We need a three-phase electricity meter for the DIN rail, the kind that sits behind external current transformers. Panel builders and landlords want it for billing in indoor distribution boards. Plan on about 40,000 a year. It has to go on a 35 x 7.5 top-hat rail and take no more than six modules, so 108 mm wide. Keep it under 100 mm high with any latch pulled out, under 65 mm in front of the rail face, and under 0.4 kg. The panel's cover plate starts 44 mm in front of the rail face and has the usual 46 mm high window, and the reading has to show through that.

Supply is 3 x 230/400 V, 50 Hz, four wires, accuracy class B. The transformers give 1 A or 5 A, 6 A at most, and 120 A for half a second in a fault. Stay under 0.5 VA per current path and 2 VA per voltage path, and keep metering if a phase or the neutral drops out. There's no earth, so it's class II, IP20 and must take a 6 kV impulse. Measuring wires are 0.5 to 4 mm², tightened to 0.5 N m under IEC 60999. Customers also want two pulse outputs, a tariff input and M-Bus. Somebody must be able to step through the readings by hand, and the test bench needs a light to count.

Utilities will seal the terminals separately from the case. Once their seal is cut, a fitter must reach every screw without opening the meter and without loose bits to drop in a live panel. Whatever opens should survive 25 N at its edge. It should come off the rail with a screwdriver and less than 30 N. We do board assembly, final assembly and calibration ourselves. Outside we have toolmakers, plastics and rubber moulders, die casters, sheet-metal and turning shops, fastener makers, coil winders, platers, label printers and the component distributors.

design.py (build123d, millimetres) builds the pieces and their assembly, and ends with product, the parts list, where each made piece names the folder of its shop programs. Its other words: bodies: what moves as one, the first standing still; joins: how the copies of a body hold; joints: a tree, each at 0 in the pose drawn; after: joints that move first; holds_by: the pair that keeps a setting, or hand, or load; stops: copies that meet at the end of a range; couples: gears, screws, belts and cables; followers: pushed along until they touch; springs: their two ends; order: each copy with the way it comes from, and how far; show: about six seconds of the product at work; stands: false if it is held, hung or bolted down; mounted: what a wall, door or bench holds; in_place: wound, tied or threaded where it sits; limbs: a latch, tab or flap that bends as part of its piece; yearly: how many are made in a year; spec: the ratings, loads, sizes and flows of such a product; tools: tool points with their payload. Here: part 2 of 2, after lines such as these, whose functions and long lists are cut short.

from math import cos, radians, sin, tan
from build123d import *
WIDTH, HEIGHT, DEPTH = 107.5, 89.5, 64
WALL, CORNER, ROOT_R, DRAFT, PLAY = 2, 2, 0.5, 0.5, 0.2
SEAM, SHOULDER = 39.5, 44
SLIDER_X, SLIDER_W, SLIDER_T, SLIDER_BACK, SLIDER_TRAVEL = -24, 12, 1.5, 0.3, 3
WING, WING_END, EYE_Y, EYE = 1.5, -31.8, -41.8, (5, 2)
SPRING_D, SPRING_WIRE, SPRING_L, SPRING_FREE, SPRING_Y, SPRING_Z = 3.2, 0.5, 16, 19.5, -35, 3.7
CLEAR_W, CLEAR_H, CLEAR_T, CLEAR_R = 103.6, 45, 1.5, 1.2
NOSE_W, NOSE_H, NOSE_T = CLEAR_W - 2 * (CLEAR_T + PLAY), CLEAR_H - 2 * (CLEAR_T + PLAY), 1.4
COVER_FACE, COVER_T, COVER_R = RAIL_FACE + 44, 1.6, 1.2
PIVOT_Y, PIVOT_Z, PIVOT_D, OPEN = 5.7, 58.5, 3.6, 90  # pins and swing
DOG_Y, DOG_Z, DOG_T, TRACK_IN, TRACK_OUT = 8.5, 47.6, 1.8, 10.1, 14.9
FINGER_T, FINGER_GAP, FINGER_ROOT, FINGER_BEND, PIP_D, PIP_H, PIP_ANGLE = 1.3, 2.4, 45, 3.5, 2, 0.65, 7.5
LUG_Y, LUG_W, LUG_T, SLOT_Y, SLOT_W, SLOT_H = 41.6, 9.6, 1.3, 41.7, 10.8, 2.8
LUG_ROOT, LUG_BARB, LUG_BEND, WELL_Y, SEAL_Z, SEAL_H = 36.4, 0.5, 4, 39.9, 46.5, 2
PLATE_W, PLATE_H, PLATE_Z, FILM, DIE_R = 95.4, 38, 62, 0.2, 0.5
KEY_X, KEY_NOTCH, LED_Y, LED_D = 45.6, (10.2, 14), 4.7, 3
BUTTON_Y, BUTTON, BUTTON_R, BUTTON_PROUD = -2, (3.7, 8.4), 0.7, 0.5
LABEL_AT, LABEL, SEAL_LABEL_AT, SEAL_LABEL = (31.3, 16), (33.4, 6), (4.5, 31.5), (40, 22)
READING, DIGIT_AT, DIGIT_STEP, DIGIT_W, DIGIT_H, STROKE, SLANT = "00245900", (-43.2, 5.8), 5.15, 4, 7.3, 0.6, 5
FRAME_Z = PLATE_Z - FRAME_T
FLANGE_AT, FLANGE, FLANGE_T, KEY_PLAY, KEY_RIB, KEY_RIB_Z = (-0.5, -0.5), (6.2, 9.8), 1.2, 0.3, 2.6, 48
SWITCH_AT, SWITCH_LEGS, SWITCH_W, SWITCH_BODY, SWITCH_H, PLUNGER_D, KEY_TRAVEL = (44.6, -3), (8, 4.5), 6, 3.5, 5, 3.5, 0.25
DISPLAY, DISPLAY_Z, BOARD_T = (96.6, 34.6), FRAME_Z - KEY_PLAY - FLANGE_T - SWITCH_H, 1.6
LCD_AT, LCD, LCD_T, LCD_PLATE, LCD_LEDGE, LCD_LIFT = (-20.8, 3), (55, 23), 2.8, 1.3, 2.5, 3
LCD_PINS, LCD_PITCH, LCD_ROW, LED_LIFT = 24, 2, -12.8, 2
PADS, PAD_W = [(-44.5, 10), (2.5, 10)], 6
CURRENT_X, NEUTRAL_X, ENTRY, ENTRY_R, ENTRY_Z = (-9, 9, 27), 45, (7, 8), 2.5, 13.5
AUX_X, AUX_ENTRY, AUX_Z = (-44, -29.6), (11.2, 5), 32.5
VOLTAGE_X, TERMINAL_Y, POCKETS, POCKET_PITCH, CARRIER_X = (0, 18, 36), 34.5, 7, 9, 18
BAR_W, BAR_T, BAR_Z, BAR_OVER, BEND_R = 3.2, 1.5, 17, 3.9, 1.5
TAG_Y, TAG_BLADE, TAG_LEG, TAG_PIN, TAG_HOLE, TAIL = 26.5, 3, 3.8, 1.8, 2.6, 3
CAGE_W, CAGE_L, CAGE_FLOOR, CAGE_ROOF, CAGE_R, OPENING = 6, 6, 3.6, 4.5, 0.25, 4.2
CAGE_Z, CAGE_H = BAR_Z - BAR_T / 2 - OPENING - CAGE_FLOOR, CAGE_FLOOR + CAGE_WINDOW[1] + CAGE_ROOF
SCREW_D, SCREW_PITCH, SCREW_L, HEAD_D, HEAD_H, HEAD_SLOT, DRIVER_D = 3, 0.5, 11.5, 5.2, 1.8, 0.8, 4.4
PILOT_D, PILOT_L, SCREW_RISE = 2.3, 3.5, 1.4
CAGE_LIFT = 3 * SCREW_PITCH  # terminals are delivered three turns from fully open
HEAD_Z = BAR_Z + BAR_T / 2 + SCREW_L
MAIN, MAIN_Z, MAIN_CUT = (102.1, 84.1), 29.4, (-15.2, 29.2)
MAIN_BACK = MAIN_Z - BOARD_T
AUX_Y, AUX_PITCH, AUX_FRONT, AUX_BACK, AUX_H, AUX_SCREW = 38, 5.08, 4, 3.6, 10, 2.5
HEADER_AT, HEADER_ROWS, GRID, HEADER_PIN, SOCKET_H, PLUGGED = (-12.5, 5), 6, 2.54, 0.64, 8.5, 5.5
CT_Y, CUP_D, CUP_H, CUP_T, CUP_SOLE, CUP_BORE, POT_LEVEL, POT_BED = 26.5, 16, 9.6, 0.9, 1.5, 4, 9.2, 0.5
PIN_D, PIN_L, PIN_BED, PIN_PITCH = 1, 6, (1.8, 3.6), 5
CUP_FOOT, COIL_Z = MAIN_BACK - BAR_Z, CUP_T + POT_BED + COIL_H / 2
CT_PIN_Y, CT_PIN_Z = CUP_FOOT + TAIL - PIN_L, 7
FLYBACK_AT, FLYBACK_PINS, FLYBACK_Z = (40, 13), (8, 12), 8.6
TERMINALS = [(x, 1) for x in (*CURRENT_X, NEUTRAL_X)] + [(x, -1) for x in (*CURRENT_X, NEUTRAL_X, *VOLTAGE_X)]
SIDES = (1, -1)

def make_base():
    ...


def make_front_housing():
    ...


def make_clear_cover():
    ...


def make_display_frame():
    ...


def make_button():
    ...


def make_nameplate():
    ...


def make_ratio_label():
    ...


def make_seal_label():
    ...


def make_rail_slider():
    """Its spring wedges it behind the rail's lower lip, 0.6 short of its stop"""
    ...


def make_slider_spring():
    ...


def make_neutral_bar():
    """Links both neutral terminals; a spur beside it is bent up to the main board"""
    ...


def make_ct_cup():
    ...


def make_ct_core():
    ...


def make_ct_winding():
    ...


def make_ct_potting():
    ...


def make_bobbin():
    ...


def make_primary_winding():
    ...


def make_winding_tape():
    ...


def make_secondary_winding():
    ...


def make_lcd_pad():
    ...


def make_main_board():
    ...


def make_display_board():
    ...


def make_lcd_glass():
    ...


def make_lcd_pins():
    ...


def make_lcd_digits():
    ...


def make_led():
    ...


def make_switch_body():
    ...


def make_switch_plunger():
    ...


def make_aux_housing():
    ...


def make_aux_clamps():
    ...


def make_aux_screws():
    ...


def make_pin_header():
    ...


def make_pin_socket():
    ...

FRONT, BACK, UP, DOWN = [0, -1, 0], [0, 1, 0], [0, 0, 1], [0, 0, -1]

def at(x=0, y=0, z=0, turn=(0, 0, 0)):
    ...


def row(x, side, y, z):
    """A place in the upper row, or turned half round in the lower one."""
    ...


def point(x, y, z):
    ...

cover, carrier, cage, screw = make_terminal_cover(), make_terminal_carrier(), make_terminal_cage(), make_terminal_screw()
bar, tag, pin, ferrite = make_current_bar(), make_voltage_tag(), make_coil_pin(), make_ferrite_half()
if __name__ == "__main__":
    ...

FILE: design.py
    cup, core, winding, potting = make_ct_cup(), make_ct_core(), make_ct_winding(), make_ct_potting()
    aux_housing, aux_clamps, aux_screws = make_aux_housing(), make_aux_clamps(), make_aux_screws()
    cts = [at(x, CT_Y, BAR_Z, (90, 0, 0)) for x in CURRENT_X]
    blocks = [row(x, side, AUX_Y, MAIN_Z) * Rot(Z=180) for side in SIDES for x in AUX_X]
    flyback, lcd = at(*FLYBACK_AT, MAIN_Z + FLYBACK_Z), at(*LCD_AT, DISPLAY_Z + LCD_LIFT)
    side_wall = at(WIDTH / 2, SEAL_LABEL_AT[0], SEAM, (0, 90 + DRAFT, 90))
    assembly = Compound(children=[
        at() * make_base(),  # Base-1
        at() * make_front_housing(),  # Front housing-1
        *[row(0, side, 0, 0) * cover for side in SIDES],  # Terminal cover
        at() * make_clear_cover(),  # Clear cover-1
        at() * make_display_frame(),  # Display frame-1
        at(KEY_X, BUTTON_Y, FRAME_Z - KEY_PLAY) * make_button(),  # Button-1
        at(z=PLATE_Z) * make_nameplate(),  # Nameplate-1
        at(*LABEL_AT, DEPTH) * make_ratio_label(),  # Ratio label-1
        side_wall * Pos(0, SEAL_LABEL_AT[1] - SEAM) * make_seal_label(),  # Seal label-1
        at(SLIDER_X) * make_rail_slider(),  # Rail slider-1
        at(SLIDER_X, SPRING_Y, SPRING_Z, (-90, 0, 0)) * make_slider_spring(),  # Slider spring-1
        *[row(CARRIER_X, side, TERMINAL_Y, 0) * carrier for side in SIDES],  # Terminal carrier
        *[row(x, side, TERMINAL_Y, CAGE_Z + CAGE_LIFT) * cage for x, side in TERMINALS],  # Terminal cage
        *[row(x, side, TERMINAL_Y, HEAD_Z) * screw for x, side in TERMINALS],  # Terminal screw
        *[at(x, 0, BAR_Z) * bar for x in CURRENT_X],  # Current bar
        at(NEUTRAL_X, 0, BAR_Z) * make_neutral_bar(),  # Neutral bar-1
        *[row(x, -1, TERMINAL_Y, BAR_Z) * tag for x in VOLTAGE_X],  # Voltage tag
        *[ct * cup for ct in cts],  # CT cup
        *[ct * Pos(Z=COIL_Z) * core for ct in cts],  # CT core
        *[ct * Pos(Z=COIL_Z) * winding for ct in cts],  # CT winding
        *[ct * potting for ct in cts],  # CT potting
        *[ct * Location((s * PIN_PITCH / 2, CT_PIN_Y, CT_PIN_Z), (-90, 0, 0)) * pin for ct in cts for s in SIDES],  # Coil pin
        *[flyback * place * Pos(Z=-FLYBACK_Z - TAIL) * pin for place in GridLocations(*FLYBACK_PINS, 2, 2)],  # Coil pin
        flyback * make_bobbin(),  # Bobbin-1
        flyback * make_primary_winding(),  # Primary winding-1
        flyback * make_winding_tape(),  # Winding tape-1
        flyback * make_secondary_winding(),  # Secondary winding-1
        *[flyback * Rot(X=90 * s) * ferrite for s in SIDES],  # Ferrite half
        at(z=MAIN_BACK) * make_main_board(),  # Main board-1
        at(z=DISPLAY_Z - BOARD_T) * make_display_board(),  # Display board-1
        *[block * aux_housing for block in blocks],  # Aux terminal housing
        *[block * aux_clamps for block in blocks],  # Aux terminal clamps
        *[block * aux_screws for block in blocks],  # Aux terminal screws
        at(*HEADER_AT, MAIN_Z) * make_pin_header(),  # Pin header-1
        at(*HEADER_AT, DISPLAY_Z - BOARD_T - SOCKET_H) * make_pin_socket(),  # Pin socket-1
        *[at(*place, DISPLAY_Z) * make_lcd_pad() for place in PADS],  # LCD pad
        lcd * make_lcd_glass(),  # LCD glass-1
        lcd * make_lcd_pins(),  # LCD pins-1
        at(*DIGIT_AT, DISPLAY_Z + LCD_LIFT + LCD_T) * make_lcd_digits(),  # LCD digits-1
        at(KEY_X, LED_Y, DISPLAY_Z + LED_LIFT) * make_led(),  # LED-1
        at(*SWITCH_AT, DISPLAY_Z, (0, 0, 90)) * make_switch_body(),  # Switch body-1
        at(*SWITCH_AT, DISPLAY_Z, (0, 0, 90)) * make_switch_plunger(),  # Switch plunger-1
    ])


def copies(piece, numbers):
    return [f"{piece}-{n}" for n in numbers]


def corners(a, b):
    return [list(map(min, a, b)), list(map(max, a, b))]


def put(names, way, travel=30):
    return {"put": [names] if isinstance(names, str) else names, "from": way, "travel": travel}


GREY, CLAMPED = "#b6c7b2 plastic", 360 * OPENING / SCREW_PITCH
MADE = {
    "Base": ("PC V0", GREY), "Front housing": ("PC V0", GREY), "Terminal cover": ("PC V0", GREY), "Button": ("PC V0", GREY),
    "Clear cover": ("PC", "clear"), "Display frame": ("PC V0", "black plastic"), "Nameplate": ("PET", "#f0f0fa plastic"),
    "Ratio label": ("PET", "#e8eeec plastic"), "Seal label": ("PET", "#e4ecf4 plastic"), "LCD pad": ("foam", "black foam"),
    "Rail slider": ("acetal (POM)", "black plastic"), "Slider spring": ("spring steel", "blackened steel"),
    "Terminal carrier": ("PBT-GF30 V0", "dark grey plastic"), "Terminal cage": ("brass C360", "tin"),
    "Terminal screw": ("bolt steel 23MnB4", "zinc steel"), "Current bar": ("copper ETP", "tin"), "Neutral bar": ("copper ETP", "tin"),
    "Voltage tag": ("brass C260", "tin"), "CT cup": ("PBT-GF30 V0", "black plastic"), "CT core": ("nanocrystalline iron ribbon", "steel"),
    "CT winding": ("copper winding", "copper"), "CT potting": ("cast epoxy", "dark blue plastic"), "Coil pin": ("brass C260", "tin"),
    "Bobbin": ("PBT-GF30 V0", "black plastic"), "Primary winding": ("copper winding", "copper"),
    "Winding tape": ("insulation winding", "yellow plastic"), "Secondary winding": ("copper winding", "copper"),
    "Ferrite half": ("ceramic ferrite MnZn", "ferrite"), "Main board": ("FR4", "green"), "Display board": ("FR4", "green"),
}
PIECES = {name: {"folder": name.lower().replace(" ", "_"), "material": m, "finish": f} for name, (m, f) in MADE.items()}
M3 = {"d": SCREW_D, "pitch": SCREW_PITCH}
PIECES["Terminal screw"]["threads"] = [{"male": True, **M3, "from": [0, 0, -1], "to": [0, 0, PILOT_L - SCREW_L]}]
PIECES["Terminal cage"]["threads"] = [{"male": False, **M3, "from": [0, 0, CAGE_H - CAGE_ROOF], "to": [0, 0, CAGE_H]}]
LCD_UNIT = "segment LCD glass, 3 lines, 8 digits, 24 pins at 2, 55 x 23"
SWITCH_UNIT = "tactile switch 6 x 6 x 5, surface mount, 1.6 N"
AUX_UNIT = "terminal block, 2 poles, pcb 5.08 mm, 2.5 mm2, 300 V, 10 A"
POLES = list(enumerate(TERMINALS, 1))
ROWS = [(1, "upper", 1), (2, "lower", -1)]
RELEASE = {name: {f"{name} lug": LUG_BEND, f"{name} finger 1": FINGER_BEND, f"{name} finger 2": FINGER_BEND} for _, name, _ in ROWS}
FINGER_Y, FINGER_Z = PIVOT_Y + (TRACK_IN - FINGER_T / 2) * cos(radians(FINGER_ROOT)), PIVOT_Z - (TRACK_IN - FINGER_T / 2) * sin(radians(FINGER_ROOT))
PHASES, FLYBACK_LEADS = (1, 2, 3), copies("Coil pin", range(7, 11))

product = {
    "name": "DIN rail three-phase energy meter",
    "yearly": 40000,
    "pieces": {
        **PIECES,
        "Aux terminal housing": {"bought": AUX_UNIT, "material": "pa66", "finish": "green plastic", "grams": 0.5},
        "Aux terminal clamps": {"bought": AUX_UNIT, "material": "brass, tinned", "finish": "tin", "grams": 0.8},
        "Aux terminal screws": {"bought": AUX_UNIT, "material": "zinc steel", "finish": "zinc steel", "grams": 0.4},
        "Pin header": {"bought": "stacking pin header 2x6, 2.54 mm pitch, 3 A", "material": "brass", "finish": "black plastic", "grams": 1.4},
        "Pin socket": {"bought": "pin header, female 2x6, 2.54 mm pitch, 8.5 mm high", "material": "pbt", "finish": "black plastic", "grams": 0.6},
        "LCD glass": {"bought": LCD_UNIT, "material": "glass", "finish": "#93b59a plastic", "grams": 8},
        "LCD pins": {"bought": LCD_UNIT, "material": "tinned bronze", "finish": "tin", "grams": 0.8},
        "LCD digits": {"bought": LCD_UNIT, "material": "polariser film", "finish": "black", "grams": 0.01},
        "LED": {"bought": "LED 3", "finish": "red"},
        "Switch body": {"bought": SWITCH_UNIT, "material": "pa6", "finish": "black plastic", "grams": 0.25},
        "Switch plunger": {"bought": SWITCH_UNIT, "material": "pom", "finish": "grey plastic", "grams": 0.03},
    },
    "bodies": {
        "case": ["Base-1"], "slider": ["Rail slider-1"], "button": ["Button-1"], "plunger": ["Switch plunger-1"],
        **{f"{name} cover": [f"Terminal cover-{n}"] for n, name, _ in ROWS},
        **{f"{part} {n}": [f"Terminal {part}-{n}"] for n, _ in POLES for part in ("screw", "cage")},
    },
    "joins": [
        ["Front housing-1", "Base-1", "snap"], ["Clear cover-1", "Front housing-1", "snap"], ["Display board-1", "Display frame-1", "snap"],
        ["Rail slider-1", "Base-1", "snap"],  # its barb only keeps it in its guides, where it slides
        ["LCD pins-1", "LCD glass-1", "glue"], ["LCD digits-1", "LCD glass-1", "glue"],  # the LCD comes as one unit
        *[[pad, other, "glue"] for pad in copies("LCD pad", (1, 2)) for other in ("LCD glass-1", "Display board-1")],
        ["Nameplate-1", "Display frame-1", "glue"], ["Ratio label-1", "Clear cover-1", "glue"],
        ["Seal label-1", "Base-1", "glue"], ["Seal label-1", "Front housing-1", "glue"],
        *[[f"CT {a}-{n}", f"CT {b}-{n}", "glue"] for n in PHASES for a, b in (("winding", "core"), ("potting", "winding"), ("potting", "cup"))],
        *[[f"CT {part}-{n}", f"Coil pin-{2 * n - k}", how] for n in PHASES for k in (0, 1)
          for part, how in (("cup", "overmould"), ("potting", "glue"), ("winding", "solder"))],
        *[[tag, "Terminal carrier-2", "press"] for tag in copies("Voltage tag", PHASES)],
        *[["Bobbin-1", lead, "overmould"] for lead in FLYBACK_LEADS],
        *[[lead, f"{coil} winding-1", "solder"] for lead, coil in zip(FLYBACK_LEADS, 2 * ("Primary", "Secondary"))],
        ["Primary winding-1", "Bobbin-1", "glue"], ["Winding tape-1", "Primary winding-1", "glue"], ["Secondary winding-1", "Winding tape-1", "glue"],
        ["Ferrite half-1", "Ferrite half-2", "glue"], ["Ferrite half-1", "Bobbin-1", "glue"],
        *[[part, "Main board-1", "solder"] for part in
          ["Pin header-1", "Neutral bar-1", *copies("Coil pin", range(1, 11)), *copies("Voltage tag", PHASES), *copies("Aux terminal clamps", range(1, 5))]],
        *[[part, "Display board-1", "solder"] for part in ("Pin socket-1", "LCD pins-1", "LED-1", "Switch body-1")],
    ],
    "limbs": [{"name": f"{name} lug", "of": "Front housing-1", "at": point(0, s * LUG_Y, LUG_ROOT), "axis": [-s, 0, 0], "range": [0, LUG_BEND],
               "box": [[-SLOT_W / 2, s * LUG_Y - LUG_T, LUG_ROOT + 0.1], [SLOT_W / 2, s * LUG_Y + LUG_T, COVER_FACE + PLAY]]} for _, name, s in ROWS]
    + [{"name": f"{name} finger {k}", "of": "Clear cover-1", "at": point(t * (CLEAR_W - CLEAR_T) / 2, s * FINGER_Y, FINGER_Z), "axis": [s, 0, 0],
        "range": [0, FINGER_BEND], "box": corners((t * NOSE_W / 2, s * FINGER_Y, FINGER_Z - FINGER_T), (t * WIDTH / 2, s * (PIVOT_Y + TRACK_IN + PIP_D), PLATE_Z))}
       for _, name, s in ROWS for k, t in enumerate(SIDES, 1)],
    "joints": [
        {"name": "rail latch", "type": "slide", "on": "case", "moves": "slider", "at": point(SLIDER_X, WING_END, SPRING_Z), "axis": DOWN,
         "range": [0, SLIDER_TRAVEL]},
        {"name": "button", "type": "slide", "on": "case", "moves": "button", "at": point(KEY_X, BUTTON_Y, DEPTH), "axis": BACK,
         "range": [-KEY_PLAY, KEY_TRAVEL]},
        {"name": "switch", "type": "slide", "on": "case", "moves": "plunger", "at": point(*SWITCH_AT, DISPLAY_Z + SWITCH_H), "axis": BACK,
         "range": [0, KEY_TRAVEL]},
        # Shut, a cover is latched by its lug, which a nail frees; its dogs bend the fingers themselves, which hold it open
        *[{"name": f"{name} cover", "type": "hinge", "on": "case", "moves": f"{name} cover", "at": point(0, s * PIVOT_Y, PIVOT_Z), "axis": [s, 0, 0],
           "range": [0, OPEN], "after": RELEASE[name], "holds_by": [f"{name} finger 1", f"Terminal cover-{n}"]} for n, name, s in ROWS],
        # A screw bears on its bar and holds by thread friction; when slack it has 1.4 of end play
        *[{"name": f"{part} {n}", "type": kind, "on": "case", "moves": f"{part} {n}", "at": point(x, s * TERMINAL_Y, BAR_Z), "axis": way,
           "range": [-per_mm * CAGE_LIFT, per_mm * (OPENING - CAGE_LIFT)]}
          for n, (x, s) in POLES for part, kind, way, per_mm in (("screw", "hinge", BACK, 360 / SCREW_PITCH), ("cage", "slide", FRONT, 1))],
    ],
    "couples": [{"follows": f"cage {n}", "drive": f"screw {n}", "ratio": SCREW_PITCH / 360, "between": [f"Terminal cage-{n}", f"Terminal screw-{n}"]}
                for n, _ in POLES],
    "followers": [{"joint": "switch", "between": ["Switch plunger-1", "Button-1"], "toward": -1}],
    "stops": [
        *[{"joint": "rail latch", "at": end, "between": ["Rail slider-1", "Base-1"]} for end in (0, SLIDER_TRAVEL)],
        {"joint": "button", "at": -KEY_PLAY, "between": ["Button-1", "Display frame-1"]},
        *[{"joint": f"{name} cover", "at": end, "between": [f"Terminal cover-{n}", other]}
          for n, name, _ in ROWS for end, other in ((0, "Front housing-1"), (OPEN, "Clear cover-1"))],
    ],
    "springs": [{"copy": "Slider spring-1", "from": ["case", point(SLIDER_X, SPRING_Y, SPRING_Z)],
                 "to": ["slider", point(SLIDER_X, SPRING_Y + SPRING_L, SPRING_Z)]}],
    "order": [
        # Cups and bobbin are moulded round their pins
        *[{"group": f"cup {n}", "steps": [{"put": copies("Coil pin", (2 * n - 1, 2 * n))}, put(f"CT cup-{n}", BACK)]} for n in PHASES],
        *[{"group": f"CT {n}", "steps": [
            {"put": [f"CT core-{n}"]}, {"put": [f"CT winding-{n}"], "in_place": "wound"}, put(f"@cup {n}", UP),
            {"put": [f"CT potting-{n}"], "in_place": "poured"}]} for n in PHASES],
        {"group": "flyback", "steps": [
            {"put": FLYBACK_LEADS}, put("Bobbin-1", FRONT),
            *[{"put": [part], "in_place": "wound"} for part in ("Primary winding-1", "Winding tape-1", "Secondary winding-1")],
            put("Ferrite half-1", FRONT), put("Ferrite half-2", BACK)]},
        {"group": "upper terminals", "steps": [{"put": ["Terminal carrier-1"]}, put(copies("Terminal cage", range(1, 5)), FRONT)]},
        {"group": "lower terminals", "steps": [
            {"put": ["Terminal carrier-2"]}, put(copies("Terminal cage", range(5, 12)), FRONT),
            put(copies("Voltage tag", PHASES), UP), put("Neutral bar-1", UP)]},
        {"group": "measuring unit", "steps": [
            {"put": ["Main board-1"]}, put("@flyback", FRONT), put("Pin header-1", FRONT),
            *[put([f"Aux terminal {part}-{n}" for part in ("housing", "clamps", "screws")], FRONT) for n in range(1, 5)],
            *[put(f"@CT {n}", BACK) for n in PHASES], put("@lower terminals", BACK),
            put(copies("Current bar", PHASES), UP, HEIGHT), put("@upper terminals", UP), put(copies("Terminal screw", range(1, 12)), FRONT)]},
        {"group": "display unit", "steps": [
            {"put": ["Display board-1"]}, put(["Switch body-1", "Switch plunger-1"], FRONT), put("Pin socket-1", BACK), put("LED-1", FRONT),
            put(copies("LCD pad", (1, 2)), FRONT), put(["LCD glass-1", "LCD pins-1", "LCD digits-1"], FRONT),
            put("Button-1", FRONT), put("Display frame-1", FRONT), put("Nameplate-1", FRONT)]},
        {"group": "latch", "steps": [{"put": ["Rail slider-1"]}, put("Slider spring-1", FRONT)]},
        {"put": ["Base-1"]},
        {"put": ["@latch"], "path": [[0, 0, 28], [0, 15, 0]]},
        put("@measuring unit", FRONT, DEPTH), put("Front housing-1", FRONT), put("@display unit", FRONT),
        put("Terminal cover-1", FRONT), put("Terminal cover-2", FRONT), put("Clear cover-1", FRONT),
        put("Ratio label-1", FRONT), put("Seal label-1", [1, 0, 0]),
    ],
    "show": [
        {"move": RELEASE["upper"] | RELEASE["lower"], "seconds": 0.3},
        {"move": {"upper cover": OPEN, "lower cover": OPEN}, "seconds": 1.3},
        {"move": {"screw 1": CLAMPED / 2, "rail latch": SLIDER_TRAVEL}, "seconds": 1},
        {"move": {"upper cover": 0, "lower cover": 0, "rail latch": 0}, "seconds": 1.3},
        {"move": dict.fromkeys(RELEASE["upper"] | RELEASE["lower"], 0), "seconds": 0.3},
        {"move": {"button": KEY_TRAVEL}, "seconds": 0.4}, {"move": {"button": 0}, "seconds": 0.4}, {"light": True, "seconds": 1},
    ],
    "stands": False,
    "mounted": ["Base-1"],
    "spec": {"size": [WIDTH, DEPTH + BUTTON_PROUD, HEIGHT], "mates": [["Base-1", "DIN foot"]],
             # With the latch pulled, the meter tilts forward and lifts off its fixed hooks
             "swap": {"pull": FRONT, "grip": "Base-1", "release": "rail latch", "live": False, "tools": True},
             "volts": 400, "amps": 6, "hz": 50, "ka": 0.12, "bil_kv": 6, "watts": 1.5, "watts_lost": 1.5, "cooling": "AN", "ip": 20, "grams": 320,
             "work": [{"drive": "rail latch", "by": "hand", "out": "rail latch", "travel": SLIDER_TRAVEL},
                      {"drive": "button", "by": "finger", "out": "switch", "travel": KEY_TRAVEL, "newtons": 1.6}],
             "loads": [{"joint": "screw 1", "newton_metres": 0.5}, {"on": "Clear cover-1", "newtons": 50, "way": BACK},
                       {"on": "Terminal screw-1", "newtons": 50, "way": BACK}, {"joint": "rail latch", "newtons": 40},
                       {"joint": "upper cover", "newtons": 30}]},
}
